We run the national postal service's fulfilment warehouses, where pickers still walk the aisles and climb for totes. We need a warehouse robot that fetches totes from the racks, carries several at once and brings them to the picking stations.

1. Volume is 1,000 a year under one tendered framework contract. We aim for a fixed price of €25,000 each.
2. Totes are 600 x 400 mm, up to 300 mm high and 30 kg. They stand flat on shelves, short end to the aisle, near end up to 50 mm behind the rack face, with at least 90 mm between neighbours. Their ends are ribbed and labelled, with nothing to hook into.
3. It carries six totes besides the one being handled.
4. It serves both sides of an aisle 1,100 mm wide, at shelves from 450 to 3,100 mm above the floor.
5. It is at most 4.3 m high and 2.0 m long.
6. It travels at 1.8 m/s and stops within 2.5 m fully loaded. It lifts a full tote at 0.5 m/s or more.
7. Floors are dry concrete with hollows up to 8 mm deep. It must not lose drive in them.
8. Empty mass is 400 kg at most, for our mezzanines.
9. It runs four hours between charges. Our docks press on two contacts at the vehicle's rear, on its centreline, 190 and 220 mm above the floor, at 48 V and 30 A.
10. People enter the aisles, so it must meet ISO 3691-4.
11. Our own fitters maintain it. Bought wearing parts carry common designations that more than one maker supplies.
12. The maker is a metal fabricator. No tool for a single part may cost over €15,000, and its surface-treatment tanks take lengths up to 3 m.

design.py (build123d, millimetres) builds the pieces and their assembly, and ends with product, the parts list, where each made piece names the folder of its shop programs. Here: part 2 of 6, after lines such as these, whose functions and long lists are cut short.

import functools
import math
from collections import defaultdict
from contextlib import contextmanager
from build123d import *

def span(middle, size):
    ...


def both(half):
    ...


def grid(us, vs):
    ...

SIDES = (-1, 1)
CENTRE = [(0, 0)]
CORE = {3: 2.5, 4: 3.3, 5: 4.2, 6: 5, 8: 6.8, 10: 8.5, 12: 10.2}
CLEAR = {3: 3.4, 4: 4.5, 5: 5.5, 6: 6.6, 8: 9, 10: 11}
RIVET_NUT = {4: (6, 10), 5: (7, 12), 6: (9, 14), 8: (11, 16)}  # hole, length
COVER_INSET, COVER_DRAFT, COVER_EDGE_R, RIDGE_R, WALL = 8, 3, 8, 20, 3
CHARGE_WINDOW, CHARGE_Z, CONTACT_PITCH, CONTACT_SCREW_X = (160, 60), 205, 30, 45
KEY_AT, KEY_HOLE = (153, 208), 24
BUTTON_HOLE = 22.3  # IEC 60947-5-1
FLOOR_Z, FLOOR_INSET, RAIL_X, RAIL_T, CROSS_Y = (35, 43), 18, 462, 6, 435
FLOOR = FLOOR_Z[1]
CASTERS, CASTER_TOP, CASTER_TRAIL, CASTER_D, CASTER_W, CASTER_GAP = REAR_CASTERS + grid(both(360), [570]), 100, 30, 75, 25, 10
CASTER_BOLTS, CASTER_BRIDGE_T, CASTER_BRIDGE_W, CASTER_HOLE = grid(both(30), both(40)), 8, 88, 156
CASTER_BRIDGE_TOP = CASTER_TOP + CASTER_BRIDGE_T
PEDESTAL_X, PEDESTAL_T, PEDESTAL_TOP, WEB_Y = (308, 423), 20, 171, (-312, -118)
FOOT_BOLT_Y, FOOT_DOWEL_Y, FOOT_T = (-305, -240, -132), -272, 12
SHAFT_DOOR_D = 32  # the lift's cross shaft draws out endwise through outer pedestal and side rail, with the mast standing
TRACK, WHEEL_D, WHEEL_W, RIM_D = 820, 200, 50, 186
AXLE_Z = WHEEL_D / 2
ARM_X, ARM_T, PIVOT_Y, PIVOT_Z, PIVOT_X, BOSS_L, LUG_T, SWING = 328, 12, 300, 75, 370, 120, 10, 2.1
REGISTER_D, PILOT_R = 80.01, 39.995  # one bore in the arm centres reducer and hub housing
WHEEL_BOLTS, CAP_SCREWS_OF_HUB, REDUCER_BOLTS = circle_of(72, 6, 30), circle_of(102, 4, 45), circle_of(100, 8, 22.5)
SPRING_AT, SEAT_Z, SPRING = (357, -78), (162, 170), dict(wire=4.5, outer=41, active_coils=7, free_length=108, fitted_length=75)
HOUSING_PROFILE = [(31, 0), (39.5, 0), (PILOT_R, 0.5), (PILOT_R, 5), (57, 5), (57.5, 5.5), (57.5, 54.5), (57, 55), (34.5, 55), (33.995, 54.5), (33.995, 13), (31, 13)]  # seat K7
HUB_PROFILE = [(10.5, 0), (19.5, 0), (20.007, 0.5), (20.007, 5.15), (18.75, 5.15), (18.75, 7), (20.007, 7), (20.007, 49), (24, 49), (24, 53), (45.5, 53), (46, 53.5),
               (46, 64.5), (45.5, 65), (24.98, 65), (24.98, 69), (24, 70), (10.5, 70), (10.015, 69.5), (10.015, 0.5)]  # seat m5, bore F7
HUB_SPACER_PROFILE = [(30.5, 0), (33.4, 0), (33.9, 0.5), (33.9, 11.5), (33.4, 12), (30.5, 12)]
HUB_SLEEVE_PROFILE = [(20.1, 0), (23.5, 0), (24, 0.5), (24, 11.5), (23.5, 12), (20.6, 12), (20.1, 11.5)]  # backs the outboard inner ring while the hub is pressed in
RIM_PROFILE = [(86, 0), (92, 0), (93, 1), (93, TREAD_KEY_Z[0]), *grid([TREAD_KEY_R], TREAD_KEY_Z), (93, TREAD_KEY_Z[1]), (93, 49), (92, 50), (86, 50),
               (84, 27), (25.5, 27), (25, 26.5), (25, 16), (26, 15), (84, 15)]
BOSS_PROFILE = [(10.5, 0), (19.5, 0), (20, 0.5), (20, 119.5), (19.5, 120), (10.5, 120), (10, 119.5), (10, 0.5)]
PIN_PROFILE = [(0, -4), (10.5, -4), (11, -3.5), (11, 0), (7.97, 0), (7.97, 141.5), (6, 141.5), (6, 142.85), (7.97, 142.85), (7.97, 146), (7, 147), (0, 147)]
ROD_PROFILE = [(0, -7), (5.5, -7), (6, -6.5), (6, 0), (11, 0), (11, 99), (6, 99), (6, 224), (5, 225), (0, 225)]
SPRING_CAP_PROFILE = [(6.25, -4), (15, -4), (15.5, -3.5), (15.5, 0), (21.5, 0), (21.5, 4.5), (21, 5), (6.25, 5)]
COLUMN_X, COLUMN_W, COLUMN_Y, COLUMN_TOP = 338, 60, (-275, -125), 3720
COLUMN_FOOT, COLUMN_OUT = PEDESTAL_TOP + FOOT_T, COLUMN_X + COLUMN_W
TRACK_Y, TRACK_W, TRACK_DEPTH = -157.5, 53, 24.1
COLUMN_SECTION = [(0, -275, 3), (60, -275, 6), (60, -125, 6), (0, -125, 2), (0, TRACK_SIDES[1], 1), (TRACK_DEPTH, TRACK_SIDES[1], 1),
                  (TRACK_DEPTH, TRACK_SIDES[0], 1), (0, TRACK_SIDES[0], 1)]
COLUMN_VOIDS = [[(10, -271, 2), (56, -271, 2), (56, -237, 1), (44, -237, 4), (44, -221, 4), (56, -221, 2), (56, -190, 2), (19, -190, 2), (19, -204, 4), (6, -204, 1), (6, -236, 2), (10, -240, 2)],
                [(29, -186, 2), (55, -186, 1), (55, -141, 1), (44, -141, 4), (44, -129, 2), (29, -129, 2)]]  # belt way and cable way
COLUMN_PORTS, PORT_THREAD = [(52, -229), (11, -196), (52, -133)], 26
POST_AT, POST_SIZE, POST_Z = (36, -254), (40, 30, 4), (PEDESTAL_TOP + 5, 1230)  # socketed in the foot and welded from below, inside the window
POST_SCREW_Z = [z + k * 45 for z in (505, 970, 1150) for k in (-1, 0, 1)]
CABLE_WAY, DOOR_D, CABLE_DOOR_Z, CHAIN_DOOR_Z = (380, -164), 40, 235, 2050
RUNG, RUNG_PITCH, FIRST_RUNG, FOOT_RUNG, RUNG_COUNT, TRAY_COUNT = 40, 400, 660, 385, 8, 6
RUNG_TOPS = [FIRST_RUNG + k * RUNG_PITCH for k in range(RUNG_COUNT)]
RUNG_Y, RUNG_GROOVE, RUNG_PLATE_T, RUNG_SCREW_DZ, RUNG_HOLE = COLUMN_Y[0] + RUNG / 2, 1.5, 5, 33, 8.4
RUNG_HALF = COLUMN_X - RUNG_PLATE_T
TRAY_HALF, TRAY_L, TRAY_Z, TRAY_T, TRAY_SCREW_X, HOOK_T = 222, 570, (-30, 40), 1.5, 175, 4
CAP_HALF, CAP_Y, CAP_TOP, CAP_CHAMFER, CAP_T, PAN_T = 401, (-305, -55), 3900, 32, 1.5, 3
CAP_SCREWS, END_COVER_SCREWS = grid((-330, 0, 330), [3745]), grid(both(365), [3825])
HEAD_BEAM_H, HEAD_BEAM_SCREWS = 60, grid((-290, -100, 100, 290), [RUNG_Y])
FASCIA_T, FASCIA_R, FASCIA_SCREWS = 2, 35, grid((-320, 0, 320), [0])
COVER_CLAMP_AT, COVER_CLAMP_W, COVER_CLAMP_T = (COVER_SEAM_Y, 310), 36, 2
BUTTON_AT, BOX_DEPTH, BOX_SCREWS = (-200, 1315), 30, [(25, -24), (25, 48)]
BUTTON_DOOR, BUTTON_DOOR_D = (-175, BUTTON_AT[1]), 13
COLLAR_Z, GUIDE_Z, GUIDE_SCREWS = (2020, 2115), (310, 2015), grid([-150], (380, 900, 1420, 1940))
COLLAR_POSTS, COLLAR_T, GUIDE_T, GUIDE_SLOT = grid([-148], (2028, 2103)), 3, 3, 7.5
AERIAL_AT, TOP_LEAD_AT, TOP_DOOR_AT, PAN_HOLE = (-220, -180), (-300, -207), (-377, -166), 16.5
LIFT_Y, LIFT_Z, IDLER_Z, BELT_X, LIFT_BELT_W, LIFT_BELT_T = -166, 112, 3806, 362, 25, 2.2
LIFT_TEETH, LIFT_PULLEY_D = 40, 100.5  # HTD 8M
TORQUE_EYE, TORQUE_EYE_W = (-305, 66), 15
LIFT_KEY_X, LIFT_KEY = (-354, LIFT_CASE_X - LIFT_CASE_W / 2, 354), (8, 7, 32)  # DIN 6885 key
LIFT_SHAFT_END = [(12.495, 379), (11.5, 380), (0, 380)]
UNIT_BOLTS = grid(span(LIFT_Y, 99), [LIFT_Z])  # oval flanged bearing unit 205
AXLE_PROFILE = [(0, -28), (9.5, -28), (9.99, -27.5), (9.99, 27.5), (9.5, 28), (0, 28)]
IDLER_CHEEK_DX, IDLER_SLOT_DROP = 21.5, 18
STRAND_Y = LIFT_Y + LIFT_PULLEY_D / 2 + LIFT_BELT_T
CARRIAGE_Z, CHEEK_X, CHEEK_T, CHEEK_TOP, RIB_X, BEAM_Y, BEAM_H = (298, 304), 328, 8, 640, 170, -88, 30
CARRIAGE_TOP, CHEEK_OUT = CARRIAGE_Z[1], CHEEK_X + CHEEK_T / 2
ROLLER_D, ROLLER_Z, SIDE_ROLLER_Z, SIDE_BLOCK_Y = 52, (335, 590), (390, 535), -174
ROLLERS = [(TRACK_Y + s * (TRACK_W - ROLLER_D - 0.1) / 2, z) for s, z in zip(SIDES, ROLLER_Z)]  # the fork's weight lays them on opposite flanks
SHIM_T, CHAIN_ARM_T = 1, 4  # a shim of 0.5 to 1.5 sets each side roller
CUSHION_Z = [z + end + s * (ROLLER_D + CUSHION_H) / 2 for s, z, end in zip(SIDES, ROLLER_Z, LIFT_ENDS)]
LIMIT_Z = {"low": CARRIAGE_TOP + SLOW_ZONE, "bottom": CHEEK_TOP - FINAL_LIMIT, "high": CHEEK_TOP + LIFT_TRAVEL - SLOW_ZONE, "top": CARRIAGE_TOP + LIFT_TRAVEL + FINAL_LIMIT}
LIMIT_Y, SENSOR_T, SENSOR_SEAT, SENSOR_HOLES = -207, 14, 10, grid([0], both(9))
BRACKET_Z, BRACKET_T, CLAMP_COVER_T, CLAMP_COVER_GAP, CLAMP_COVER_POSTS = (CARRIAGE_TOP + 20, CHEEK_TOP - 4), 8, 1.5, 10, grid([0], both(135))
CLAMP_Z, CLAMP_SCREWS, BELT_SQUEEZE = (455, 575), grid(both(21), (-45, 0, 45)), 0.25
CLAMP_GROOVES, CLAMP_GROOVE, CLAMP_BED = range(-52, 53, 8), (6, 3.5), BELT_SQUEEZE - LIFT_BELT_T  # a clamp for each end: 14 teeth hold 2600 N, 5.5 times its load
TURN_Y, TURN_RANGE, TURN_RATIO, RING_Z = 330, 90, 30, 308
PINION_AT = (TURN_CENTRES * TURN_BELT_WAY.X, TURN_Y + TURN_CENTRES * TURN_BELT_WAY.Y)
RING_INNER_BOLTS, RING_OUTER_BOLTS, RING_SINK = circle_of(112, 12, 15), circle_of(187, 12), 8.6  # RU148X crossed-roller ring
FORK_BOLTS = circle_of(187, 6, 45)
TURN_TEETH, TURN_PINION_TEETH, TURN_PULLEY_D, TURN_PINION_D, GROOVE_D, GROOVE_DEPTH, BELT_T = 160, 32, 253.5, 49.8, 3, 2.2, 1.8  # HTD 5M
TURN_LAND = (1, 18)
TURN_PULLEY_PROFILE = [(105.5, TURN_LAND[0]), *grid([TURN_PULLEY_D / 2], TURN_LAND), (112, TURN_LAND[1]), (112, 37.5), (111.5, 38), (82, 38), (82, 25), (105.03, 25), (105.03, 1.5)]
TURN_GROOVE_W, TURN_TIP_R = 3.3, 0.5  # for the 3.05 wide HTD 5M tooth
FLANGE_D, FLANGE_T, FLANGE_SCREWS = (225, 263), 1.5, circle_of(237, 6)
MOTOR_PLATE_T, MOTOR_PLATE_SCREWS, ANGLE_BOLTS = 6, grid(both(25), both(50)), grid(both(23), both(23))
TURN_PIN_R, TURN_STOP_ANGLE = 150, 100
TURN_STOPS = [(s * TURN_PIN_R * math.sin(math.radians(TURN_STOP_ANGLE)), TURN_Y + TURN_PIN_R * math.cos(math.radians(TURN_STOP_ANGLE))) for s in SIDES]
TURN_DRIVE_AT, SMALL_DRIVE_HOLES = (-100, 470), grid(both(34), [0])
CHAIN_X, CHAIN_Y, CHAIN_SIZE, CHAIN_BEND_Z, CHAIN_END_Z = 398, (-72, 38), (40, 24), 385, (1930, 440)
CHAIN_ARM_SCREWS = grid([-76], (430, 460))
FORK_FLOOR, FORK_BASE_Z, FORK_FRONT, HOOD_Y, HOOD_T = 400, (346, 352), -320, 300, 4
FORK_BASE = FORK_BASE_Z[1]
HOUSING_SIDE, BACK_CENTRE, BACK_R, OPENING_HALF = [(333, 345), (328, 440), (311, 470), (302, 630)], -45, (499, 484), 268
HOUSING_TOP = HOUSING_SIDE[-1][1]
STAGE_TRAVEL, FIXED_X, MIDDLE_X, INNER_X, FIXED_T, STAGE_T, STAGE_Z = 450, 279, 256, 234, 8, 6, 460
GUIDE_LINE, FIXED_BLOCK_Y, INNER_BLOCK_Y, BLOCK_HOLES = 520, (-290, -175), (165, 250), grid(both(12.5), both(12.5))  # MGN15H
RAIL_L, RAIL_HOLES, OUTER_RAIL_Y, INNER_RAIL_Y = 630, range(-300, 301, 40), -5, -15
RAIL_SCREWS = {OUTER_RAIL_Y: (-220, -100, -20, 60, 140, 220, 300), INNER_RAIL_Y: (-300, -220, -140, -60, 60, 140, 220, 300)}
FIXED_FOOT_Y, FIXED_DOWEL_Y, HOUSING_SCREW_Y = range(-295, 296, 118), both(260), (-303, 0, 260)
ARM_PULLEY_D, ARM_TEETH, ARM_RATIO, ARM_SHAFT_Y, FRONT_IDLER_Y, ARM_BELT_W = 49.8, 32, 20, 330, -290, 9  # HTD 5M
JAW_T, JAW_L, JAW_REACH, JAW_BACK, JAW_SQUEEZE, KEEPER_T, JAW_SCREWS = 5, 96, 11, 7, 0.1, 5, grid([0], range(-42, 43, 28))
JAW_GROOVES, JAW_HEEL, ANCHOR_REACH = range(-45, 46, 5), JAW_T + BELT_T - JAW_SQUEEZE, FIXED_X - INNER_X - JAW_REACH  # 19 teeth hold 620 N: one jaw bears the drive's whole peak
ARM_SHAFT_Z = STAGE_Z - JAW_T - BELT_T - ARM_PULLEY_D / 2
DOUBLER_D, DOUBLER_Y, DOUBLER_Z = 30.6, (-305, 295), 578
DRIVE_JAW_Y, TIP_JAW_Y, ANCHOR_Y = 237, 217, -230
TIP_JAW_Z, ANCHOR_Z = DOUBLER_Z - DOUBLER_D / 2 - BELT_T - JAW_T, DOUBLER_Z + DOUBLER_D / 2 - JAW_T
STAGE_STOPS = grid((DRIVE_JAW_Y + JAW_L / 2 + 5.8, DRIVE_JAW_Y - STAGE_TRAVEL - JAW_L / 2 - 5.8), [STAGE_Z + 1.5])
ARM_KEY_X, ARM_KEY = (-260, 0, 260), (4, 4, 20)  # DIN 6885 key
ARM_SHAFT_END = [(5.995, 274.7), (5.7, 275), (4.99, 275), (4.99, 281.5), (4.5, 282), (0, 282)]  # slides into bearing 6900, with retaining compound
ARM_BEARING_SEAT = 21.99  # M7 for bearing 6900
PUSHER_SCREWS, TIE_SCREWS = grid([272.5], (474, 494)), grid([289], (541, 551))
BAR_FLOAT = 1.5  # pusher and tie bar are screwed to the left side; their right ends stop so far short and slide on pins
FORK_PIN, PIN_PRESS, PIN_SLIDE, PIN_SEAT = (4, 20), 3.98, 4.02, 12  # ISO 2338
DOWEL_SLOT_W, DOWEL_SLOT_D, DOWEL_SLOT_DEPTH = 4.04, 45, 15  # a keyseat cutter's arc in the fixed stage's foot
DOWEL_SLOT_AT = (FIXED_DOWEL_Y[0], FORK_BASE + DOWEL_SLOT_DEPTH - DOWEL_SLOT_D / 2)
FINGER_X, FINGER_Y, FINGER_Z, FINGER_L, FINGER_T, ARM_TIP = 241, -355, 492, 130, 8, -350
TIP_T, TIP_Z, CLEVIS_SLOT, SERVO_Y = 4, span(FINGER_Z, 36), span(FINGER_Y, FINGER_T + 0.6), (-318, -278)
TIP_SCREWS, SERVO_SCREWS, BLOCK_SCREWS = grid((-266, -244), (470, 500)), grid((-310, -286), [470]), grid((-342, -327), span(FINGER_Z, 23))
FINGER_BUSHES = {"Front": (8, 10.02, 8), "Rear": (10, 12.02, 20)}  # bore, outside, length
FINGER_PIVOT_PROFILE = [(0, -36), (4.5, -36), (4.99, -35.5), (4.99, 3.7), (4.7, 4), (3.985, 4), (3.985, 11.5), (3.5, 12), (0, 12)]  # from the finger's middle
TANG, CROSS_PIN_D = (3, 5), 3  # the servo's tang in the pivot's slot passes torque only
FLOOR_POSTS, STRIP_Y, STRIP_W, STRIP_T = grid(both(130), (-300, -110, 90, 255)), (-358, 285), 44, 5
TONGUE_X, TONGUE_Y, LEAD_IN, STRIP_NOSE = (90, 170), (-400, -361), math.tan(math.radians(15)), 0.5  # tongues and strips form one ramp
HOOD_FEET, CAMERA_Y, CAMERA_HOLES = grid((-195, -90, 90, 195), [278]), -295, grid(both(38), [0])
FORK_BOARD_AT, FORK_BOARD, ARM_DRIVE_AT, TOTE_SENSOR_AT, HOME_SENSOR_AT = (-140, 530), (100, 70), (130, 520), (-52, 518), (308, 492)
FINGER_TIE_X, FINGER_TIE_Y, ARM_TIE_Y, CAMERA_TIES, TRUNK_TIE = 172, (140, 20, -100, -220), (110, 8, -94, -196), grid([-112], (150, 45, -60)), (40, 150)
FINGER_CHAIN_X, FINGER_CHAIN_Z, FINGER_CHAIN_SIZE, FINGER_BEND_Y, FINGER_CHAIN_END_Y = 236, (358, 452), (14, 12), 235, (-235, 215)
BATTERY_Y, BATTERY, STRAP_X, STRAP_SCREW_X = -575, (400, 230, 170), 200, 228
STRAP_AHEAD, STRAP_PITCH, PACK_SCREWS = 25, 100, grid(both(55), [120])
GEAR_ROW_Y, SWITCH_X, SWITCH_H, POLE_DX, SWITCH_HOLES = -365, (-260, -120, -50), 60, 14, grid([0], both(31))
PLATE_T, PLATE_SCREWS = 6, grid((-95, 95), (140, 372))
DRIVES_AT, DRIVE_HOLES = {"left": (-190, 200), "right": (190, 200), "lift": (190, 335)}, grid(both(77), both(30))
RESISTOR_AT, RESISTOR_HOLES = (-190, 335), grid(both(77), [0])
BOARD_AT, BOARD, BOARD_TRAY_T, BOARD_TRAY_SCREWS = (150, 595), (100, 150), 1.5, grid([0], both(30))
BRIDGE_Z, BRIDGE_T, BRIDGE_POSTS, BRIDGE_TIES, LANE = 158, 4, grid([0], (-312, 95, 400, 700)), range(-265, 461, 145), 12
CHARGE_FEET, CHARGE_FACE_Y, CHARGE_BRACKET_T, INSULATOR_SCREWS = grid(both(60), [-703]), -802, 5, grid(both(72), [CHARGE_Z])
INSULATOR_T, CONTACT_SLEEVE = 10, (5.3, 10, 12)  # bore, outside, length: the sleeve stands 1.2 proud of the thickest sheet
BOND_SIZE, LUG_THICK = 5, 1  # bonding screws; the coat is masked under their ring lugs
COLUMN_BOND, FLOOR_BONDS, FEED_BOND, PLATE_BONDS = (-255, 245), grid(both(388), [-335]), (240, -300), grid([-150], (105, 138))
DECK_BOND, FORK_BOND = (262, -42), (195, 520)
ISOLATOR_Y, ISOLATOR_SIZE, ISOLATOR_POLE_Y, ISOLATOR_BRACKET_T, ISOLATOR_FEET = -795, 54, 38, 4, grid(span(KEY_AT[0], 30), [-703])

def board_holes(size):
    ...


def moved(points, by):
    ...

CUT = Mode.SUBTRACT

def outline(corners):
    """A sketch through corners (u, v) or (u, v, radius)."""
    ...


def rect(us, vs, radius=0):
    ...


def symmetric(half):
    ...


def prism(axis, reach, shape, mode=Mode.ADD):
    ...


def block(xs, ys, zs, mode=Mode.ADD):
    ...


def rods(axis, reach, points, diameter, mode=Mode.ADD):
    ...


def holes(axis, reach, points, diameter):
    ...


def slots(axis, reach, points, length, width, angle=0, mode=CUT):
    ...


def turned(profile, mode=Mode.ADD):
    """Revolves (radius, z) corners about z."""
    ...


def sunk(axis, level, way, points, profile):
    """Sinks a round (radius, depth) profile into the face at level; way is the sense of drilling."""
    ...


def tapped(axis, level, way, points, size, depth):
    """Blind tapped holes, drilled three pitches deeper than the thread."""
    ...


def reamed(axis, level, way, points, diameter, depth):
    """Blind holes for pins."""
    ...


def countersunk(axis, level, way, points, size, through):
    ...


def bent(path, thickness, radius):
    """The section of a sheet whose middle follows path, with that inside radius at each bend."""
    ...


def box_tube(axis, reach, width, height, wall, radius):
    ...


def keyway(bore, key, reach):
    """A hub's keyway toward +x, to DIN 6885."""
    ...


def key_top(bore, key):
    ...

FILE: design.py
def make_caster_bridge():
    t = CASTER_BRIDGE_T
    leg, thick = CASTER_HOLE / 2 + t, (CASTER_TOP, CASTER_BRIDGE_TOP)
    with BuildPart() as part:
        prism("x", span(0, CASTER_BRIDGE_W), bent([(-leg, FLOOR), (-leg, CASTER_TOP + t / 2), (leg, CASTER_TOP + t / 2), (leg, FLOOR)], t, 12))
        holes("z", thick, CASTER_BOLTS, 8)
        holes("z", thick, CENTRE, 6)
    return part.part


def pedestal(front):
    block(span(0, PEDESTAL_T), (-320, front), (FLOOR, PEDESTAL_TOP))
    tapped("z", PEDESTAL_TOP, -1, grid([0], FOOT_BOLT_Y), 10, 22)
    sunk("z", PEDESTAL_TOP, -1, [(0, FOOT_DOWEL_Y)], [(0, 0), (3.99, 0), (3.99, 14), (0, 16.4)])


def shaft_notch():
    return rect(span(LIFT_Y, 32), (LIFT_Z - 16, PEDESTAL_TOP + 30), 10)


def make_inner_pedestal():
    with BuildPart() as part:
        pedestal(-94)
        prism("x", span(0, PEDESTAL_T), shaft_notch(), CUT)
        holes("x", span(0, PEDESTAL_T), UNIT_BOLTS, 10)
    return part.part


def make_outer_pedestal():
    with BuildPart() as part:
        pedestal(-110)
        holes("x", span(0, PEDESTAL_T), [(LIFT_Y, LIFT_Z)], SHAFT_DOOR_D)
    return part.part


def make_pedestal_web():
    """Takes the mast's moment from the outer pedestal to the side rail."""
    with BuildPart() as part:
        prism("y", span(0, RAIL_T), rect((PEDESTAL_X[1] + PEDESTAL_T / 2, RAIL_X - RAIL_T / 2), (FLOOR + 10, PEDESTAL_TOP - 15), 2))
    return part.part


def make_pivot_lug():
    with BuildPart() as part:
        prism("x", span(0, LUG_T), symmetric([(38, FLOOR), (20, PIVOT_Z + 22, 18)]))
        holes("x", span(0, LUG_T), [(0, PIVOT_Z)], 16)
    return part.part


def make_torque_lug():
    """Keeps the lift's gearbox, which rides on the cross shaft, from turning."""
    with BuildPart() as part:
        prism("x", (-LUG_T, 0), symmetric([(18, FLOOR), (18, TORQUE_EYE[1] + 19, 14)]))
        slots("x", (-LUG_T, 0), [(0, TORQUE_EYE[1])], 16, 12.5)
    return part.part


# ============================================================ Wheel units
def make_swing_arm():
    thick = span(0, ARM_T)
    with BuildPart() as part:
        prism("x", thick, [(-100, SEAT_Z[0]), (-100, 138, 5), (-38, 38, 30), (38, 38, 30), (66, 70, 40), (PIVOT_Y + 28, PIVOT_Z - 29, 26), (PIVOT_Y + 28, PIVOT_Z + 27, 26),
                           (110, 122, 80), (30, SEAT_Z[0], 60)])
        holes("x", thick, [(0, AXLE_Z)], REGISTER_D)
        holes("x", thick, moved(REDUCER_BOLTS, (0, AXLE_Z)), CLEAR[6])
        holes("x", thick, [(PIVOT_Y, PIVOT_Z)], 40.3)
    return part.part


def make_spring_seat():
    with BuildPart() as part:
        prism("z", SEAT_Z, rect((ARM_X - ARM_T / 2 - SPRING_AT[0], 23), both(22), 4))
        slots("z", SEAT_Z, CENTRE, 25, 15, 90)
    return part.part


def round_piece(profile):
    with BuildPart() as part:
        turned(profile)
    return part.part


def make_pivot_boss():
    return round_piece(BOSS_PROFILE)


def make_pivot_pin():
    return round_piece(PIN_PROFILE)


def make_spring_rod():
    return round_piece(ROD_PROFILE)


def make_spring_cap():
    return round_piece(SPRING_CAP_PROFILE)


def make_hub_spacer():
    return round_piece(HUB_SPACER_PROFILE)


def make_hub_sleeve():
    return round_piece(HUB_SLEEVE_PROFILE)


def sleeve(bore, outside, reach):
    return round_piece(rect((bore / 2, outside / 2), reach))


def make_wheel_spring():
    return sleeve(SPRING["outer"] - 2 * SPRING["wire"], SPRING["outer"], (0, SPRING["fitted_length"]))


def make_hub_housing():
    with BuildPart() as part:
        turned(HOUSING_PROFILE)
        tapped("z", 5, 1, REDUCER_BOLTS, 6, 16)
        tapped("z", 55, -1, CAP_SCREWS_OF_HUB, 4, 10)
    return part.part


def make_bearing_cap():
    with BuildPart() as part:
        rods("z", (0, 3), CENTRE, 114)
        holes("z", (0, 3), CENTRE, 62)
        holes("z", (0, 3), CAP_SCREWS_OF_HUB, CLEAR[4])
    return part.part


def make_wheel_hub():
    with BuildPart() as part:
        turned(HUB_PROFILE)
        keyway(20, 6, (0, 70))
        holes("z", (53, 65), WHEEL_BOLTS, 8)
    return part.part


def make_wheel_rim():
    with BuildPart() as part:
        turned(RIM_PROFILE)
        holes("z", (0, WHEEL_W), WHEEL_BOLTS, CLEAR[8])
    return part.part


def make_tread():
    """Moulded on the rim and keyed in its groove; it falls away a little to both sides of its middle."""
    bore, crown = RIM_D / 2, WHEEL_D / 2
    return round_piece([(bore, 1), (crown - 0.3, 1, 3), (crown, WHEEL_W / 2), (crown - 0.3, WHEEL_W - 1, 3), (bore, WHEEL_W - 1), *RIM_PROFILE[6:2:-1]])


# ============================================================ Holders of the electrics
def make_drive_plate():
    thick = (0, PLATE_T)
    with BuildPart() as part:
        prism("z", thick, rect(both(284), (125, 385), 10))
        holes("z", thick, PLATE_SCREWS, CLEAR[5])
        holes("z", thick, [p for at in DRIVES_AT.values() for p in moved(DRIVE_HOLES, at)] + moved(RESISTOR_HOLES, RESISTOR_AT), 4)
        holes("z", thick, PLATE_BONDS[1:], BOND_SIZE)
    return part.part


def make_cable_bridge():
    with BuildPart() as part:
        prism("z", (0, BRIDGE_T), rect(both(5 * LANE), (-324, 712), 6))
        slots("z", (0, BRIDGE_T), grid(range(-4 * LANE, 5 * LANE, LANE), BRIDGE_TIES), 20, 5, 90)  # a tie bar for each lane
        holes("z", (0, BRIDGE_T), BRIDGE_POSTS, CLEAR[5])
    return part.part


def make_battery_clamp():
    """Hooks over the pack's end; x is from that end."""
    t = 3
    with BuildPart() as part:
        prism("y", both(70), bent([(-35, BATTERY[2] + t / 2), (t / 2, BATTERY[2] + t / 2), (t / 2, t / 2), (42, t / 2)], t, t))
        prism("x", (0, t), rect(both(40), (35, 140), 15), CUT)
        holes("x", (0, t), PACK_SCREWS, CLEAR[6])
        holes("z", (0, t), grid([STRAP_SCREW_X - STRAP_X], span(0, STRAP_PITCH)), CLEAR[6])
    return part.part


def make_busbar():
    reach = (SWITCH_X[2] - SWITCH_X[1]) / 2 - POLE_DX
    with BuildPart() as part:
        prism("z", (0, 3), rect(both(reach + 8), both(9), 3))
        holes("z", (0, 3), grid(both(reach), [0]), CLEAR[6])
    return part.part


def tail_bracket(face, top, t):
    """The section of a bracket that reaches back over the rear scanner's plane."""
    return bent([(face, top), (face, 160), (-727, 160), (-727, FLOOR + t / 2), (-693, FLOOR + t / 2)], t, t)


def make_isolator_bracket():
    t = ISOLATOR_BRACKET_T
    with BuildPart() as part:
        prism("x", span(KEY_AT[0], ISOLATOR_SIZE), tail_bracket(ISOLATOR_Y - t / 2, KEY_AT[1] + 24, t))
        holes("y", (ISOLATOR_Y - t, ISOLATOR_Y), [KEY_AT], BUTTON_HOLE)
        holes("z", (FLOOR, FLOOR + t), ISOLATOR_FEET, CLEAR[6])
    return part.part


def make_board_tray():
    """Its walls keep what the wheels throw up from the control board."""
    t, top = BOARD_TRAY_T, 50
    x, y = BOARD[0] / 2 + 7, BOARD[1] / 2 + 7
    with BuildPart() as part:
        prism("y", both(y - 4), bent([(-x, top), (-x, t / 2), (x, t / 2), (x, top)], t, t))
        prism("x", both(x - 4), bent([(-y, top), (-y, t / 2), (y, t / 2), (y, top)], t, t))
        holes("z", (0, t), board_holes(BOARD), 8)
        holes("z", (0, t), BOARD_TRAY_SCREWS, CLEAR[4])
    return part.part


def make_charge_bracket():
    t = CHARGE_BRACKET_T
    face = CHARGE_FACE_Y + t / 2
    with BuildPart() as part:
        prism("x", both(84), tail_bracket(face, 240, t))
        prism("z", (150, 260), rect(both(61), (face - 10, face + 26), 4), CUT)  # two ears are left
        holes("y", span(face, t), INSULATOR_SCREWS, 5)
        holes("z", (FLOOR, FLOOR + t), CHARGE_FEET, CLEAR[6])
    return part.part


def make_charge_insulator():
    thick, rows = (-INSULATOR_T, 0), span(CHARGE_Z, CONTACT_PITCH)
    with BuildPart() as part:
        prism("y", thick, rect(both(86), span(CHARGE_Z, 70), 4))
        holes("y", thick, INSULATOR_SCREWS + grid(both(CONTACT_SCREW_X), rows), CLEAR[5])
        holes("y", thick, grid([0], rows), CONTACT_SLEEVE[1] + 0.5)
    return part.part


def make_charge_contact():
    with BuildPart() as part:
        prism("y", (-5, 0), rect(both(62), both(11), 4))
        countersunk("y", -5, 1, grid(both(CONTACT_SCREW_X), [0]) + CENTRE, 5, 5)
    return part.part


def bare_board(size):
    with BuildPart() as part:
        block(span(0, size[0]), span(0, size[1]), (0, 1.6))
        holes("z", (0, 1.6), board_holes(size), 3.2)
    return part.part


def make_control_board():
    return bare_board(BOARD)


def make_fork_board():
    return bare_board(FORK_BOARD)


# ============================================================ Mast
def rung_screws():
    return [(RUNG_Y, top - RUNG / 2 + dz) for top in [FOOT_RUNG] + RUNG_TOPS for dz in both(RUNG_SCREW_DZ)]


def column(side):
    """x runs from the inner face outward. Both columns are one extrusion, end for end."""
    length, inner, outer = (COLUMN_FOOT, COLUMN_TOP), (0, 11), (COLUMN_W - 6, COLUMN_W)
    with BuildPart() as part:
        prism("z", length, COLUMN_SECTION)
        for void in COLUMN_VOIDS:
            prism("z", length, void, CUT)
        holes("z", length, COLUMN_PORTS, CORE[8])
        for end in ((COLUMN_FOOT, COLUMN_FOOT + PORT_THREAD), (COLUMN_TOP - PORT_THREAD, COLUMN_TOP)):
            holes("z", end, COLUMN_PORTS, 8)
        holes("x", inner, rung_screws(), 8)
        holes("x", inner, [COLUMN_BOND], BOND_SIZE)
        holes("x", (TRACK_DEPTH, 30), grid(span(TRACK_Y, 22), CUSHION_Z), 5)
        holes("x", outer, grid([POST_AT[1]], POST_SCREW_Z), CLEAR[8])
        holes("x", outer, [(CABLE_WAY[1], CABLE_DOOR_Z)], DOOR_D)
        holes("x", outer, moved(BOX_SCREWS, BUTTON_AT), 4)
        holes("x", outer, [BUTTON_DOOR], BUTTON_DOOR_D)
        if side > 0:
            holes("x", outer, [(CABLE_WAY[1], CHAIN_DOOR_Z)], DOOR_D)
            holes("x", outer, GUIDE_SCREWS + COLLAR_POSTS, 5)
            holes("y", (COLUMN_Y[0], COLUMN_Y[0] + 5), grid([COLUMN_W / 2], span(sum(COLLAR_Z) / 2, 56)), 4)
        else:
            holes("x", inner, [p for z in LIMIT_Z.values() for p in moved(SENSOR_HOLES, (LIMIT_Y, z))], 3)
            holes("x", outer, [COVER_CLAMP_AT], 6)
            mirror(about=Plane.YZ, mode=Mode.REPLACE)
    return part.part


def make_right_column():
    return column(1)


def make_left_column():
    return column(-1)


def dowel_slot():
    """The left foot is dowelled by its hole and the right by this slot, so that the rungs alone set the mast's width."""
    with BuildSketch(mode=Mode.PRIVATE) as slot:
        with Locations((PEDESTAL_X[1], FOOT_DOWEL_Y)):
            SlotOverall(10, 8.04)
    return slot.sketch


def make_mast_foot():
    """The right foot."""
    thick, belt = span(0, FOOT_T), span(BELT_X, 34)
    with BuildPart() as part:
        prism("z", thick, rect((PEDESTAL_X[0] - 17, PEDESTAL_X[1] + 17), (-322, -114), 6))
        prism("z", thick, rect(belt, (-121, -100), 2), CUT)
        prism("z", thick, rect(belt, span(2 * LIFT_Y - STRAND_Y + LIFT_BELT_T / 2, 16), 4), CUT)
        holes("z", thick, grid(PEDESTAL_X, FOOT_BOLT_Y), CLEAR[10])
        holes("z", thick, [(PEDESTAL_X[0], FOOT_DOWEL_Y)], 8.02)
        prism("z", thick, dowel_slot(), CUT)
        prism("z", thick, rect(span(COLUMN_X + POST_AT[0], POST_SIZE[0] + 0.4), span(POST_AT[1], POST_SIZE[1] + 0.4), 6.2), CUT)
        holes("z", thick, moved(COLUMN_PORTS, (COLUMN_X, 0)), CLEAR[8])
    return part.part


def make_mast_post():
    with BuildPart() as part:
        box_tube("z", POST_Z, *POST_SIZE, 6)
        holes("x", (0, POST_SIZE[0] / 2), grid([0], POST_SCREW_Z), RIVET_NUT[8][0])
    return part.part


def rung_section(inset):
    """A square with a groove in each face; with inset, its hollow."""
    half, groove = RUNG / 2 - inset, 7.5 + inset
    face = [(half, -groove, 0.6), (half - RUNG_GROOVE, -groove, 0.6), (half - RUNG_GROOVE, groove, 0.6), (half, groove, 0.6), (half, half, 1 if inset else 2.5)]
    return [((complex(u, v) * 1j ** k).real, (complex(u, v) * 1j ** k).imag, r) for k in range(4) for u, v, r in face]


def make_rung():
    with BuildPart() as part:
        prism("x", both(RUNG_HALF), rung_section(0))
        prism("x", both(RUNG_HALF), rung_section(3.5), CUT)
        holes("y", (-RUNG / 2, 0), grid(both(TRAY_SCREW_X), [0]), RIVET_NUT[6][0])
    return part.part


def make_rung_plate():
    with BuildPart() as part:
        prism("x", span(0, RUNG_PLATE_T), rect(both(RUNG / 2), both(RUNG_SCREW_DZ + 13), 4))
        holes("x", span(0, RUNG_PLATE_T), grid([0], both(RUNG_SCREW_DZ)), RUNG_HOLE)
    return part.part


def make_head_beam():
    with BuildPart() as part:
        box_tube("x", both(COLUMN_X - 0.5), RUNG, HEAD_BEAM_H, 4, 5)
        holes("z", (0, HEAD_BEAM_H / 2), moved(HEAD_BEAM_SCREWS, (0, -RUNG_Y)), RIVET_NUT[6][0])
        holes("y", (-RUNG / 2, 0), FASCIA_SCREWS, 4)
    return part.part


def make_head_fascia():
    """Covers the head beam and the columns' tops under the cap."""
    thick, half = (-FASCIA_T, 0), HEAD_BEAM_H / 2
    with BuildPart() as part:
        prism("y", thick, symmetric([(COLUMN_OUT, -half, FASCIA_R), (COLUMN_OUT, half - 1, 2)]))
        holes("y", thick, FASCIA_SCREWS, CLEAR[4])
    return part.part


def port_points():
    return [(s * (COLUMN_X + u), y) for s in SIDES for u, y in COLUMN_PORTS]


def make_head_pan():
    t, thick = PAN_T, (COLUMN_TOP, COLUMN_TOP + PAN_T)
    y0, y1 = CAP_Y[0] + CAP_T + t / 2, CAP_Y[1] - CAP_T - t / 2
    with BuildPart() as part:
        prism("x", both(360), bent([(y0, COLUMN_TOP + 42), (y0, COLUMN_TOP + t / 2), (y1, COLUMN_TOP + t / 2), (y1, COLUMN_TOP + 42)], t, t))
        prism("z", thick, rect(both(COLUMN_OUT + 0.5), (y0 + 9, y1 - 9), 3))
        holes("z", thick, port_points(), CLEAR[8])
        holes("z", thick, HEAD_BEAM_SCREWS, CLEAR[6])
        slots("z", thick, grid(both(BELT_X), span(LIFT_Y, LIFT_PULLEY_D + LIFT_BELT_T)), 38, 12)
        holes("z", thick, [TOP_LEAD_AT, TOP_DOOR_AT, AERIAL_AT], PAN_HOLE)
        holes("y", CAP_Y, CAP_SCREWS, RIVET_NUT[4][0])
    return part.part


def make_idler_cheek():
    thick, foot = span(0, 8), COLUMN_TOP + PAN_T
    with BuildPart() as part:
        prism("x", thick, symmetric([(20, foot), (20, IDLER_Z + 16, 3)]))
        prism("x", thick, rect(both(10.3), (IDLER_Z - IDLER_SLOT_DROP, IDLER_Z + 30), 3), CUT)
        prism("x", thick, rect(both(10), (foot - 10, foot + 26), 6), CUT)
    return part.part


def make_idler_axle():
    with BuildPart() as part:
        turned(AXLE_PROFILE)
        holes("x", both(10), grid([0], both(IDLER_CHEEK_DX)), 6)
    return part.part


def make_chain_guide():
    """Hangs by its top hole, beside the chain's fixed end; the screws below it lie in upright slots."""
    t = GUIDE_T
    wall = CHAIN_X + CHAIN_SIZE[0] / 2 + t / 2
    with BuildPart() as part:
        prism("z", GUIDE_Z, bent([(COLUMN_OUT + t / 2, -163), (COLUMN_OUT + t / 2, -125), (wall, -105), (wall, -52)], t, t))
        holes("x", (COLUMN_OUT, COLUMN_OUT + t), GUIDE_SCREWS[-1:], CLEAR[5])
        slots("x", (COLUMN_OUT, COLUMN_OUT + t), GUIDE_SCREWS[:-1], GUIDE_SLOT, CLEAR[5], 90)
        holes("x", span(wall, t), grid([CHAIN_Y[0]], span(CHAIN_END_Z[0] + 20, 20)), CLEAR[4])
    return part.part


def make_chain_collar():
    t, wall = COLLAR_T, COLUMN_OUT + 25 + COLLAR_T / 2
    with BuildPart() as part:
        prism("z", COLLAR_Z, bent([(COLUMN_X + 2, COLUMN_Y[0] - t / 2), (wall, COLUMN_Y[0] - t / 2), (wall, -48), (378, -48)], t, t))
        holes("y", (COLUMN_Y[0] - t, COLUMN_Y[0]), grid([COLUMN_X + COLUMN_W / 2], span(sum(COLLAR_Z) / 2, 56)), CLEAR[4])
        holes("x", span(wall, t), COLLAR_POSTS, CLEAR[6])
    return part.part


# ============================================================ Lift drive
def shaft_profile(end):
    return [(r, -z) for r, z in reversed(end)] + end


def keyed_shaft(diameter, end, key, places):
    width, height, length = key
    with BuildPart() as part:
        turned(shaft_profile(end))
        slots("x", (key_top(diameter, width) - height, diameter), grid([0], places), length, width, 90)
    return part.part


def make_lift_shaft():
    return keyed_shaft(25, LIFT_SHAFT_END, LIFT_KEY, LIFT_KEY_X)


# ============================================================ Carriage
def make_carriage_deck():
    with BuildPart() as part:
        prism("z", CARRIAGE_Z, symmetric([(CHEEK_OUT + 3, -124, 3), (CHEEK_OUT + 3, -44, 10), (185, 70, 80), (185, TURN_Y + 90, 60), (70, TURN_Y + 175, 60)]))
        prism("z", CARRIAGE_Z, [(-20, -20, 20), (145, -20, 20), (145, 185, 30), (-145, 185, 30), (-145, 115, 30), (-20, 115, 20)], CUT)
        prism("z", CARRIAGE_Z, rect(span(PINION_AT[0], 64), span(PINION_AT[1], 68), 6), CUT)  # the pinion comes up through here
        holes("z", CARRIAGE_Z, moved(MOTOR_PLATE_SCREWS, PINION_AT), 6)
        holes("z", CARRIAGE_Z, [DECK_BOND], BOND_SIZE)
        holes("z", CARRIAGE_Z, [(0, TURN_Y)], 88)
        holes("z", CARRIAGE_Z, moved(RING_INNER_BOLTS, (0, TURN_Y)), 8)
        holes("z", CARRIAGE_Z, TURN_STOPS, 6)
        holes("z", CARRIAGE_Z, moved(SENSOR_HOLES, (0, TURN_Y + TURN_PIN_R)), 3)
    return part.part


def make_carriage_rib():
    top = CARRIAGE_Z[0]
    with BuildPart() as part:
        prism("x", span(0, 6), [(-115, top), (-115, 290), (-65, 255, 10), (70, 255, 30), (TURN_Y + 70, 280, 5), (TURN_Y + 70, top)])
    return part.part


def make_carriage_beam():
    """One length from cheek to cheek."""
    with BuildPart() as part:
        box_tube("x", both(CHEEK_X - CHEEK_T / 2), 60, BEAM_H, 3, 4)
    return part.part


def make_carriage_cheek():
    thick = span(0, CHEEK_T)
    with BuildPart() as part:
        prism("x", thick, [(-196, CARRIAGE_TOP, 5), (-54, CARRIAGE_TOP), (-54, 540, 20), (-92, CHEEK_TOP, 8), (-196, CHEEK_TOP, 5)])  # its rear edge passes the limit sensors at 2 mm
        for z in SIDE_ROLLER_Z:
            prism("x", thick, rect((-165.5, -143), span(z, 42), 3), CUT)
            holes("x", thick, grid([SIDE_BLOCK_Y], span(z, 34)), CLEAR[6])
        holes("x", thick, ROLLERS, 12.02)
        holes("x", thick, moved(SMALL_DRIVE_HOLES, TURN_DRIVE_AT), 4)
        holes("x", thick, CHAIN_ARM_SCREWS, 5)
    return part.part


def make_roller_block():
    with BuildPart() as part:
        block((0, 20), both(8), both(25))
        holes("y", both(8), [(10, 0)], 10)
        holes("x", (0, 20), grid([0], both(17)), 6)
    return part.part


def make_roller_shim():
    with BuildPart() as part:
        prism("x", (0, SHIM_T), rect(both(8), both(25), 2))
        holes("x", (0, SHIM_T), grid([0], both(17)), CLEAR[6])
    return part.part


def make_belt_bracket():
    """x is from the belt's middle."""
    with BuildPart() as part:
        prism("y", (0, BRACKET_T), rect(both(BELT_X - CHEEK_OUT), BRACKET_Z, 2))
        holes("y", (0, BRACKET_T), [p for z in CLAMP_Z for p in moved(CLAMP_SCREWS, (0, z))], CLEAR[6])
        holes("y", (0, BRACKET_T), moved(CLAMP_COVER_POSTS, (0, sum(BRACKET_Z) / 2)), 3)
    return part.part


def make_clamp_cover():
    """Hides the right belt's clamps; turned over, the left's. The origin is between its posts."""
    t, half = CLAMP_COVER_T, BELT_X - CHEEK_OUT
    with BuildPart() as part:
        prism("z", span(0, BRACKET_Z[1] - BRACKET_Z[0]), bent([(2 - half, t / 2), (half + 2, t / 2), (half + 2, -26)], t, t))
        holes("y", (0, t), CLAMP_COVER_POSTS, CLEAR[3])
    return part.part


def belt_clamp_section():
    return symmetric([(27, -8.5, 0.5), (27, 0, 0.5), (LIFT_BELT_W / 2 + 4, 0, 0.5), (LIFT_BELT_W / 2 + 4, CLAMP_BED, 0.5)])


def make_belt_clamp():
    with BuildPart() as part:
        prism("z", both(58), belt_clamp_section())
        slots("y", (CLAMP_BED - CLAMP_GROOVE[1], 0), grid([0], CLAMP_GROOVES), LIFT_BELT_W + CLAMP_GROOVE[0], CLAMP_GROOVE[0])
        holes("y", (-10, 0), CLAMP_SCREWS, 6)
    return part.part

def make_chain_arm():
    t = CHAIN_ARM_T
    face = CHAIN_Y[1] - CHAIN_SIZE[1] / 2 - t / 2
    with BuildPart() as part:
        prism("z", (410, 480), bent([(CHEEK_OUT + t / 2, -90), (CHEEK_OUT + t / 2, -10), (368, face), (420, face)], t, t))
        holes("x", (CHEEK_OUT, CHEEK_OUT + t), CHAIN_ARM_SCREWS, CLEAR[5])
        holes("y", span(face, t), grid(span(CHAIN_X, 24), [CHAIN_END_Z[1] + 20]), CLEAR[4])
    return part.part


def make_turn_motor_plate():
    """The origin is on the pinion's axis, on the deck's underside."""
    thick = (-MOTOR_PLATE_T, 0)
    with BuildPart() as part:
        prism("z", thick, rect(both(40), both(66), 6))
        holes("z", thick, CENTRE, 40.4)
        holes("z", thick, ANGLE_BOLTS, CLEAR[5])
        slots("z", thick, MOTOR_PLATE_SCREWS, 14, CLEAR[6], 90)  # to tension the belt
    return part.part


def make_ring_seat():
    with BuildPart() as part:
        rods("z", (CARRIAGE_TOP, RING_Z), CENTRE, 144)
        holes("z", (CARRIAGE_TOP, RING_Z), CENTRE, 90)
        holes("z", (CARRIAGE_TOP, RING_Z), RING_INNER_BOLTS, 8)
    return part.part


def belt_grooves(diameter, teeth, reach, width=GROOVE_D, depth=GROOVE_DEPTH):
    with BuildSketch(mode=Mode.PRIVATE) as grooves:
        with PolarLocations(diameter / 2, teeth):
            SlotOverall(2 * depth, width)
    prism("z", reach, grooves.sketch, CUT)


def make_turn_pulley():
    rim, half = TURN_PULLEY_D / 2, TURN_GROOVE_W / 2
    mouth = half + TURN_TIP_R + 0.1
    groove = outline(symmetric([(half, rim - GROOVE_DEPTH, half - 0.05), (half, rim, TURN_TIP_R), (mouth, rim), (mouth, rim + 1)]))
    with BuildSketch(mode=Mode.PRIVATE) as grooves:
        with PolarLocations(0, TURN_TEETH):
            add(groove)
    with BuildPart() as part:
        turned(TURN_PULLEY_PROFILE)
        holes("z", (25, 38), RING_OUTER_BOLTS + FORK_BOLTS, 8)
        holes("z", TURN_LAND, FLANGE_SCREWS, 3)
        prism("z", TURN_LAND, grooves.sketch, CUT)
    return part.part


def make_pulley_flange():
    with BuildPart() as part:
        rods("z", (0, FLANGE_T), CENTRE, FLANGE_D[1])
        holes("z", (0, FLANGE_T), CENTRE, FLANGE_D[0])
        holes("z", (0, FLANGE_T), FLANGE_SCREWS, CLEAR[3])
    return part.part


# ============================================================ Fork
def make_fork_base():
    with BuildPart() as part:
        prism("z", FORK_BASE_Z, rect(both(325), (FORK_FRONT, 500), 5))
        rods("z", FORK_BASE_Z, [(0, BACK_CENTRE)], 2 * (BACK_R[0] - 6), Mode.INTERSECT)
        holes("z", FORK_BASE_Z, CENTRE, 140)
        holes("z", FORK_BASE_Z, FORK_BOLTS, CLEAR[8])
        holes("z", FORK_BASE_Z, grid(both(FIXED_X), FIXED_FOOT_Y), CLEAR[4])
        holes("z", FORK_BASE_Z, grid(both(FIXED_X), FIXED_DOWEL_Y), PIN_PRESS)
        holes("z", FORK_BASE_Z, grid(both(FINGER_CHAIN_X), span(FINGER_CHAIN_END_Y[0] - 12, 12)), CLEAR[3])
        holes("z", FORK_BASE_Z, FLOOR_POSTS + HOOD_FEET, 5)
        holes("z", FORK_BASE_Z, moved(CAMERA_HOLES, (0, CAMERA_Y)), 4)
        holes("z", FORK_BASE_Z, [(0, TURN_PIN_R)], 12.5)
        slots("z", FORK_BASE_Z, [(x + dx, y) for x, y in grid(both(FINGER_TIE_X), FINGER_TIE_Y) + CAMERA_TIES + [TRUNK_TIE] for dx in both(7)], 14, 6, 90)  # tie bridges
    return part.part


def make_fork_floor():
    t, (tip, knee), (inner, outer) = 3, TONGUE_Y, TONGUE_X
    z, root = FORK_FLOOR - STRIP_T - t / 2, knee + 13
    with BuildPart() as part:
        for s in SIDES:
            prism("x", (s * inner, s * outer), bent([(root, z), (knee, z), (tip, z - LEAD_IN * (knee - tip))], t, t))
        fillet([e for e in part.edges().filter_by(GeomType.LINE) if abs(e.length - t) < 1e-3 and e.center().Y < tip + 1], 15)
        prism("z", span(z, t), symmetric([(45, FORK_FRONT, 5), (inner, root), (outer, root), (218, FORK_FRONT, 10), (218, HOOD_Y - 6, 4)]))
        holes("z", span(z, t), FLOOR_POSTS, CLEAR[5])
    return part.part


def strip_blank():
    prism("z", (FORK_FLOOR - STRIP_T, FORK_FLOOR), rect(span(0, STRIP_W), STRIP_Y, 8))


def strip_ramp():
    """The foot and the top of the bevel, as (y, z)."""
    rise = STRIP_T - STRIP_NOSE
    return [(STRIP_Y[0], FORK_FLOOR - rise), (STRIP_Y[0] + rise / LEAD_IN, FORK_FLOOR)]


def make_slide_strip():
    with BuildPart() as part:
        strip_blank()
        prism("x", span(0, STRIP_W), strip_ramp() + [(STRIP_Y[0], FORK_FLOOR)], CUT)
        countersunk("z", FORK_FLOOR, -1, [(0, y) for x, y in FLOOR_POSTS if x > 0], 5, STRIP_T)
    return part.part


def make_arm_shaft():
    return keyed_shaft(12, ARM_SHAFT_END, ARM_KEY, ARM_KEY_X)


def make_hood_wall():
    t = HOOD_T
    thick = (HOOD_Y - t, HOOD_Y)
    with BuildPart() as part:
        prism("x", both(222), bent([(HOOD_Y - t / 2, HOUSING_TOP - 5), (HOOD_Y - t / 2, FORK_BASE + t / 2), (268, FORK_BASE + t / 2)], t, 5))
        prism("y", (260, HOOD_Y), rect(both(70), (FORK_BASE - 10, FORK_BASE + 36), 8), CUT)  # cable door
        holes("y", thick, moved(ANGLE_BOLTS, (0, ARM_SHAFT_Z)), CLEAR[5])
        holes("y", thick, moved(SMALL_DRIVE_HOLES, ARM_DRIVE_AT), 4)
        holes("y", thick, moved(board_holes(FORK_BOARD), FORK_BOARD_AT) + moved(SENSOR_HOLES, TOTE_SENSOR_AT), 3)
        holes("y", thick, [TOTE_SENSOR_AT], 9)
        holes("y", thick, [FORK_BOND], BOND_SIZE)
        holes("z", (FORK_BASE, FORK_BASE + t), HOOD_FEET, CLEAR[5])
    return part.part


def block_points(centres):
    return [p for y in centres for p in moved(BLOCK_HOLES, (y, GUIDE_LINE))]


def rail_points(centre):
    return [(centre + y, GUIDE_LINE) for y in RAIL_SCREWS[centre]]


def fixed_stage_blank(foot):
    thick, top = span(0, FIXED_T), HOUSING_TOP - WALL
    prism("x", thick, [(FORK_FRONT, foot), (ARM_SHAFT_Y + 19, foot), (ARM_SHAFT_Y + 19, 455, 10), (ARM_SHAFT_Y + 4, top, 6), (FORK_FRONT, top, 3)])
    prism("x", thick, rect(span(ANCHOR_Y, JAW_L + 10), (ANCHOR_Z, top + 10), 2), CUT)
    for ys in ((-130, 40), (70, 240)):
        prism("x", thick, rect(ys, (385, 595), 25), CUT)
    slots("x", thick, [(FRONT_IDLER_Y, ARM_SHAFT_Z)], 16, 8.4)  # to tension the belt
    for (y, low), (_, high) in (PUSHER_SCREWS, TIE_SCREWS):  # ways for the driver
        slots("x", thick, [(y, (low + high) / 2)], high - low + 11, 11, 90)


def make_fixed_stage():
    """Its foot is milled square to the guide blocks' face. The rear dowel places it by a hole; the front one lies in a lengthwise slot, and only sets it parallel to its fellow."""
    thick, depth = span(0, FIXED_T), FORK_PIN[1] - 4
    with BuildPart() as part:
        fixed_stage_blank(FORK_BASE)
        holes("x", thick, [(ARM_SHAFT_Y, ARM_SHAFT_Z)], ARM_BEARING_SEAT)
        holes("x", thick, block_points(FIXED_BLOCK_Y), CLEAR[3])
        holes("x", thick, STAGE_STOPS, 4)
        holes("x", thick, moved(SENSOR_HOLES, HOME_SENSOR_AT), 3)
        tapped("z", FORK_BASE, 1, grid([0], FIXED_FOOT_Y), 4, 12)
        reamed("z", FORK_BASE, 1, [(0, FIXED_DOWEL_Y[1])], PIN_SLIDE, depth)
        holes("x", span(0, DOWEL_SLOT_W), [DOWEL_SLOT_AT], DOWEL_SLOT_D)
        tapped("z", HOUSING_TOP - WALL, -1, grid([0], HOUSING_SCREW_Y), 4, 10)
        tapped("z", ANCHOR_Z, -1, moved(JAW_SCREWS, (0, ANCHOR_Y)), 4, 11)
    return part.part


def make_middle_stage():
    thick = span(0, STAGE_T)
    with BuildPart() as part:
        prism("x", thick, rect((FORK_FRONT - 10, 315), (STAGE_Z, ANCHOR_Z - 2), 5))
        for zs in ((478, 504), (538, 570)):
            for ys in ((-270, -30), (-10, 230)):
                prism("x", thick, rect(ys, zs, 10), CUT)
        holes("x", thick, rail_points(OUTER_RAIL_Y) + rail_points(INNER_RAIL_Y), 3)
        slots("x", thick, grid(DOUBLER_Y, [DOUBLER_Z]), 11, CLEAR[5])  # to tension the belt and bring its teeth in step with the jaws
        holes("x", thick, TIE_SCREWS, CLEAR[4])
        holes("x", thick, PUSHER_SCREWS, 9)
        tapped("z", STAGE_Z, 1, moved(JAW_SCREWS, (0, DRIVE_JAW_Y)), 3, 9)
    return part.part


def make_inner_arm():
    thick, back, notch, seat = span(0, STAGE_T), 280, (SERVO_Y[1] + 1, TIP_Z[1] + 1), TIP_JAW_Y - JAW_L / 2 - 6
    with BuildPart() as part:
        prism("x", thick, [(notch[0], STAGE_Z), (back, STAGE_Z, 3), (back, TIP_JAW_Z, 3), (seat, TIP_JAW_Z, 3), (seat - 24, 604, 6),
                           (ARM_TIP + 2, 604, 12), (ARM_TIP + 2, notch[1], 2), (*notch, 1)])
        holes("x", thick, block_points(INNER_BLOCK_Y) + grid(span(FINGER_CHAIN_END_Y[1] - 12, 12), [STAGE_Z + 8]), CLEAR[3])
        holes("x", thick, PUSHER_SCREWS, CLEAR[4])
        holes("x", thick, TIP_SCREWS, 4)
        slots("x", thick, grid(ARM_TIE_Y, [STAGE_Z + 11]), 14, 6)  # tie bridges
        tapped("z", TIP_JAW_Z, -1, moved(JAW_SCREWS, (0, TIP_JAW_Y)), 3, 9)
    return part.part


def jaw_section(reach):
    """Carries the belt reach away from the plate's middle; the keeper squeezes the belt a tenth, then seats metal on metal."""
    return [(-JAW_BACK, 0, 0.5), (reach + 6, 0, 0.5), (reach + 6, JAW_T, 0.5), (reach - 7, JAW_T, 0.5), (reach - 7, JAW_HEEL, 0.5), (-JAW_BACK, JAW_HEEL, 0.5)]


def groove_run(reach):
    """From the belt's inner edge out into the open."""
    return (reach - ARM_BELT_W / 2, reach + 9)


def jaw_grooves(reach, zs):
    """They are cut in whichever of jaw and keeper faces the belt's teeth."""
    start, end = groove_run(reach)
    slots("z", zs, grid([(start + end) / 2], JAW_GROOVES), end - start + GROOVE_D, GROOVE_D)


def jaw(reach, size):
    prism("y", span(0, JAW_L), jaw_section(reach))
    holes("z", (0, JAW_HEEL), JAW_SCREWS, CLEAR[size])


def keeper():
    prism("z", (0, KEEPER_T), rect((-JAW_BACK, JAW_REACH + 6), span(0, JAW_L), 2))
    holes("z", (0, KEEPER_T), JAW_SCREWS, CLEAR[3])


def make_belt_jaw():
    with BuildPart() as part:
        jaw(JAW_REACH, 3)
    return part.part


def make_belt_keeper():
    with BuildPart() as part:
        keeper()
        jaw_grooves(JAW_REACH, (0, GROOVE_DEPTH))
    return part.part


def make_anchor_jaw():
    with BuildPart() as part:
        jaw(ANCHOR_REACH, 4)
        holes("z", (0, JAW_HEEL), moved(JAW_SCREWS, (ANCHOR_REACH - JAW_REACH, 0)), 3)  # the keeper has its own screws, beside the belt
        jaw_grooves(ANCHOR_REACH, (JAW_T - GROOVE_DEPTH, JAW_T))
    return part.part


def make_anchor_keeper():
    with BuildPart() as part:
        keeper()
    return part.part


def cross_bar(half, screws, thickness, height):
    (y, low), (_, high) = screws
    with BuildPart() as part:
        block((-half, half - BAR_FLOAT), span(y, thickness), span((low + high) / 2, height))
        tapped("x", -half, 1, screws, 4, 12)
        reamed("x", half - BAR_FLOAT, -1, screws, PIN_PRESS, PIN_SEAT + 2)
    return part.part


def make_pusher():
    return cross_bar(INNER_X - STAGE_T / 2, PUSHER_SCREWS, 12, 35)


def make_pusher_pad():
    (y, low), (_, high) = PUSHER_SCREWS
    with BuildPart() as part:
        prism("y", (y - 9, y - 6), rect(both(200), span((low + high) / 2, 32), 4))
    return part.part


def make_tie_bar():
    return cross_bar(MIDDLE_X - STAGE_T / 2, TIE_SCREWS, 10, 20)


def tip_plate(side):
    """Its screws are sunk in the face that the tote passes."""
    with BuildPart() as part:
        prism("x", span(0, TIP_T), rect((ARM_TIP, ARM_TIP + 115), (STAGE_Z, TIP_Z[1] + 5), 4))
        for points, size in ((TIP_SCREWS + BLOCK_SCREWS, 4), (SERVO_SCREWS, 3)):
            countersunk("x", -side * TIP_T / 2, side, points, size, TIP_T)
    return part.part


def make_right_tip_plate():
    return tip_plate(1)


def make_left_tip_plate():
    return tip_plate(-1)


def finger_blank():
    prism("y", span(0, FINGER_T), symmetric([(9, -9, 7), (9, 40, 20), (6, FINGER_L, 5)]))
    holes("y", span(0, FINGER_T), CENTRE, 10)


def make_finger():
    """Open, pointing up; the origin is on its pivot."""
    with BuildPart() as part:
        finger_blank()
        holes("x", both(9), CENTRE, CROSS_PIN_D)
    return part.part


def clevis_section():
    """The right arm's tip from above, x from the pivot; its wedge turns a misplaced tote inward. Turned over, the left."""
    (front, rear), back = CLEVIS_SLOT, SERVO_Y[0] - 2
    return [(-10, back, 0.5), (-10, rear, 0.5), (11, rear, 0.5), (11, front, 0.5), (-10 - TIP_T, front, 0.5), (-10 - TIP_T, front - 3, 2), (8, -392, 2), (17, -386, 2),
            (17, -333, 1), (10, -333, 1), (10, back, 0.5)]


def make_finger_bearing():
    """A clevis that carries the finger's pivot on both sides; z is from the pivot."""
    (front, rear), depth = CLEVIS_SLOT, FINGER_BUSHES["Front"][2] + 1.5
    with BuildPart() as part:
        prism("z", [z - FINGER_Z for z in TIP_Z], clevis_section())
        holes("y", (rear, SERVO_Y[0]), CENTRE, 12)
        sunk("y", front, -1, CENTRE, [(0, 0), (5, 0), (5, depth), (0, depth + 3)])
        holes("x", (-10, 17), moved(BLOCK_SCREWS, (0, -FINGER_Z)), 4)
    return part.part


def make_finger_pivot():
    end = FINGER_PIVOT_PROFILE[0][1]
    with BuildPart() as part:
        turned(FINGER_PIVOT_PROFILE)
        block(both(6), span(0, TANG[0]), (end, end + TANG[1]), CUT)
        holes("x", both(6), CENTRE, CROSS_PIN_D)
    return part.part
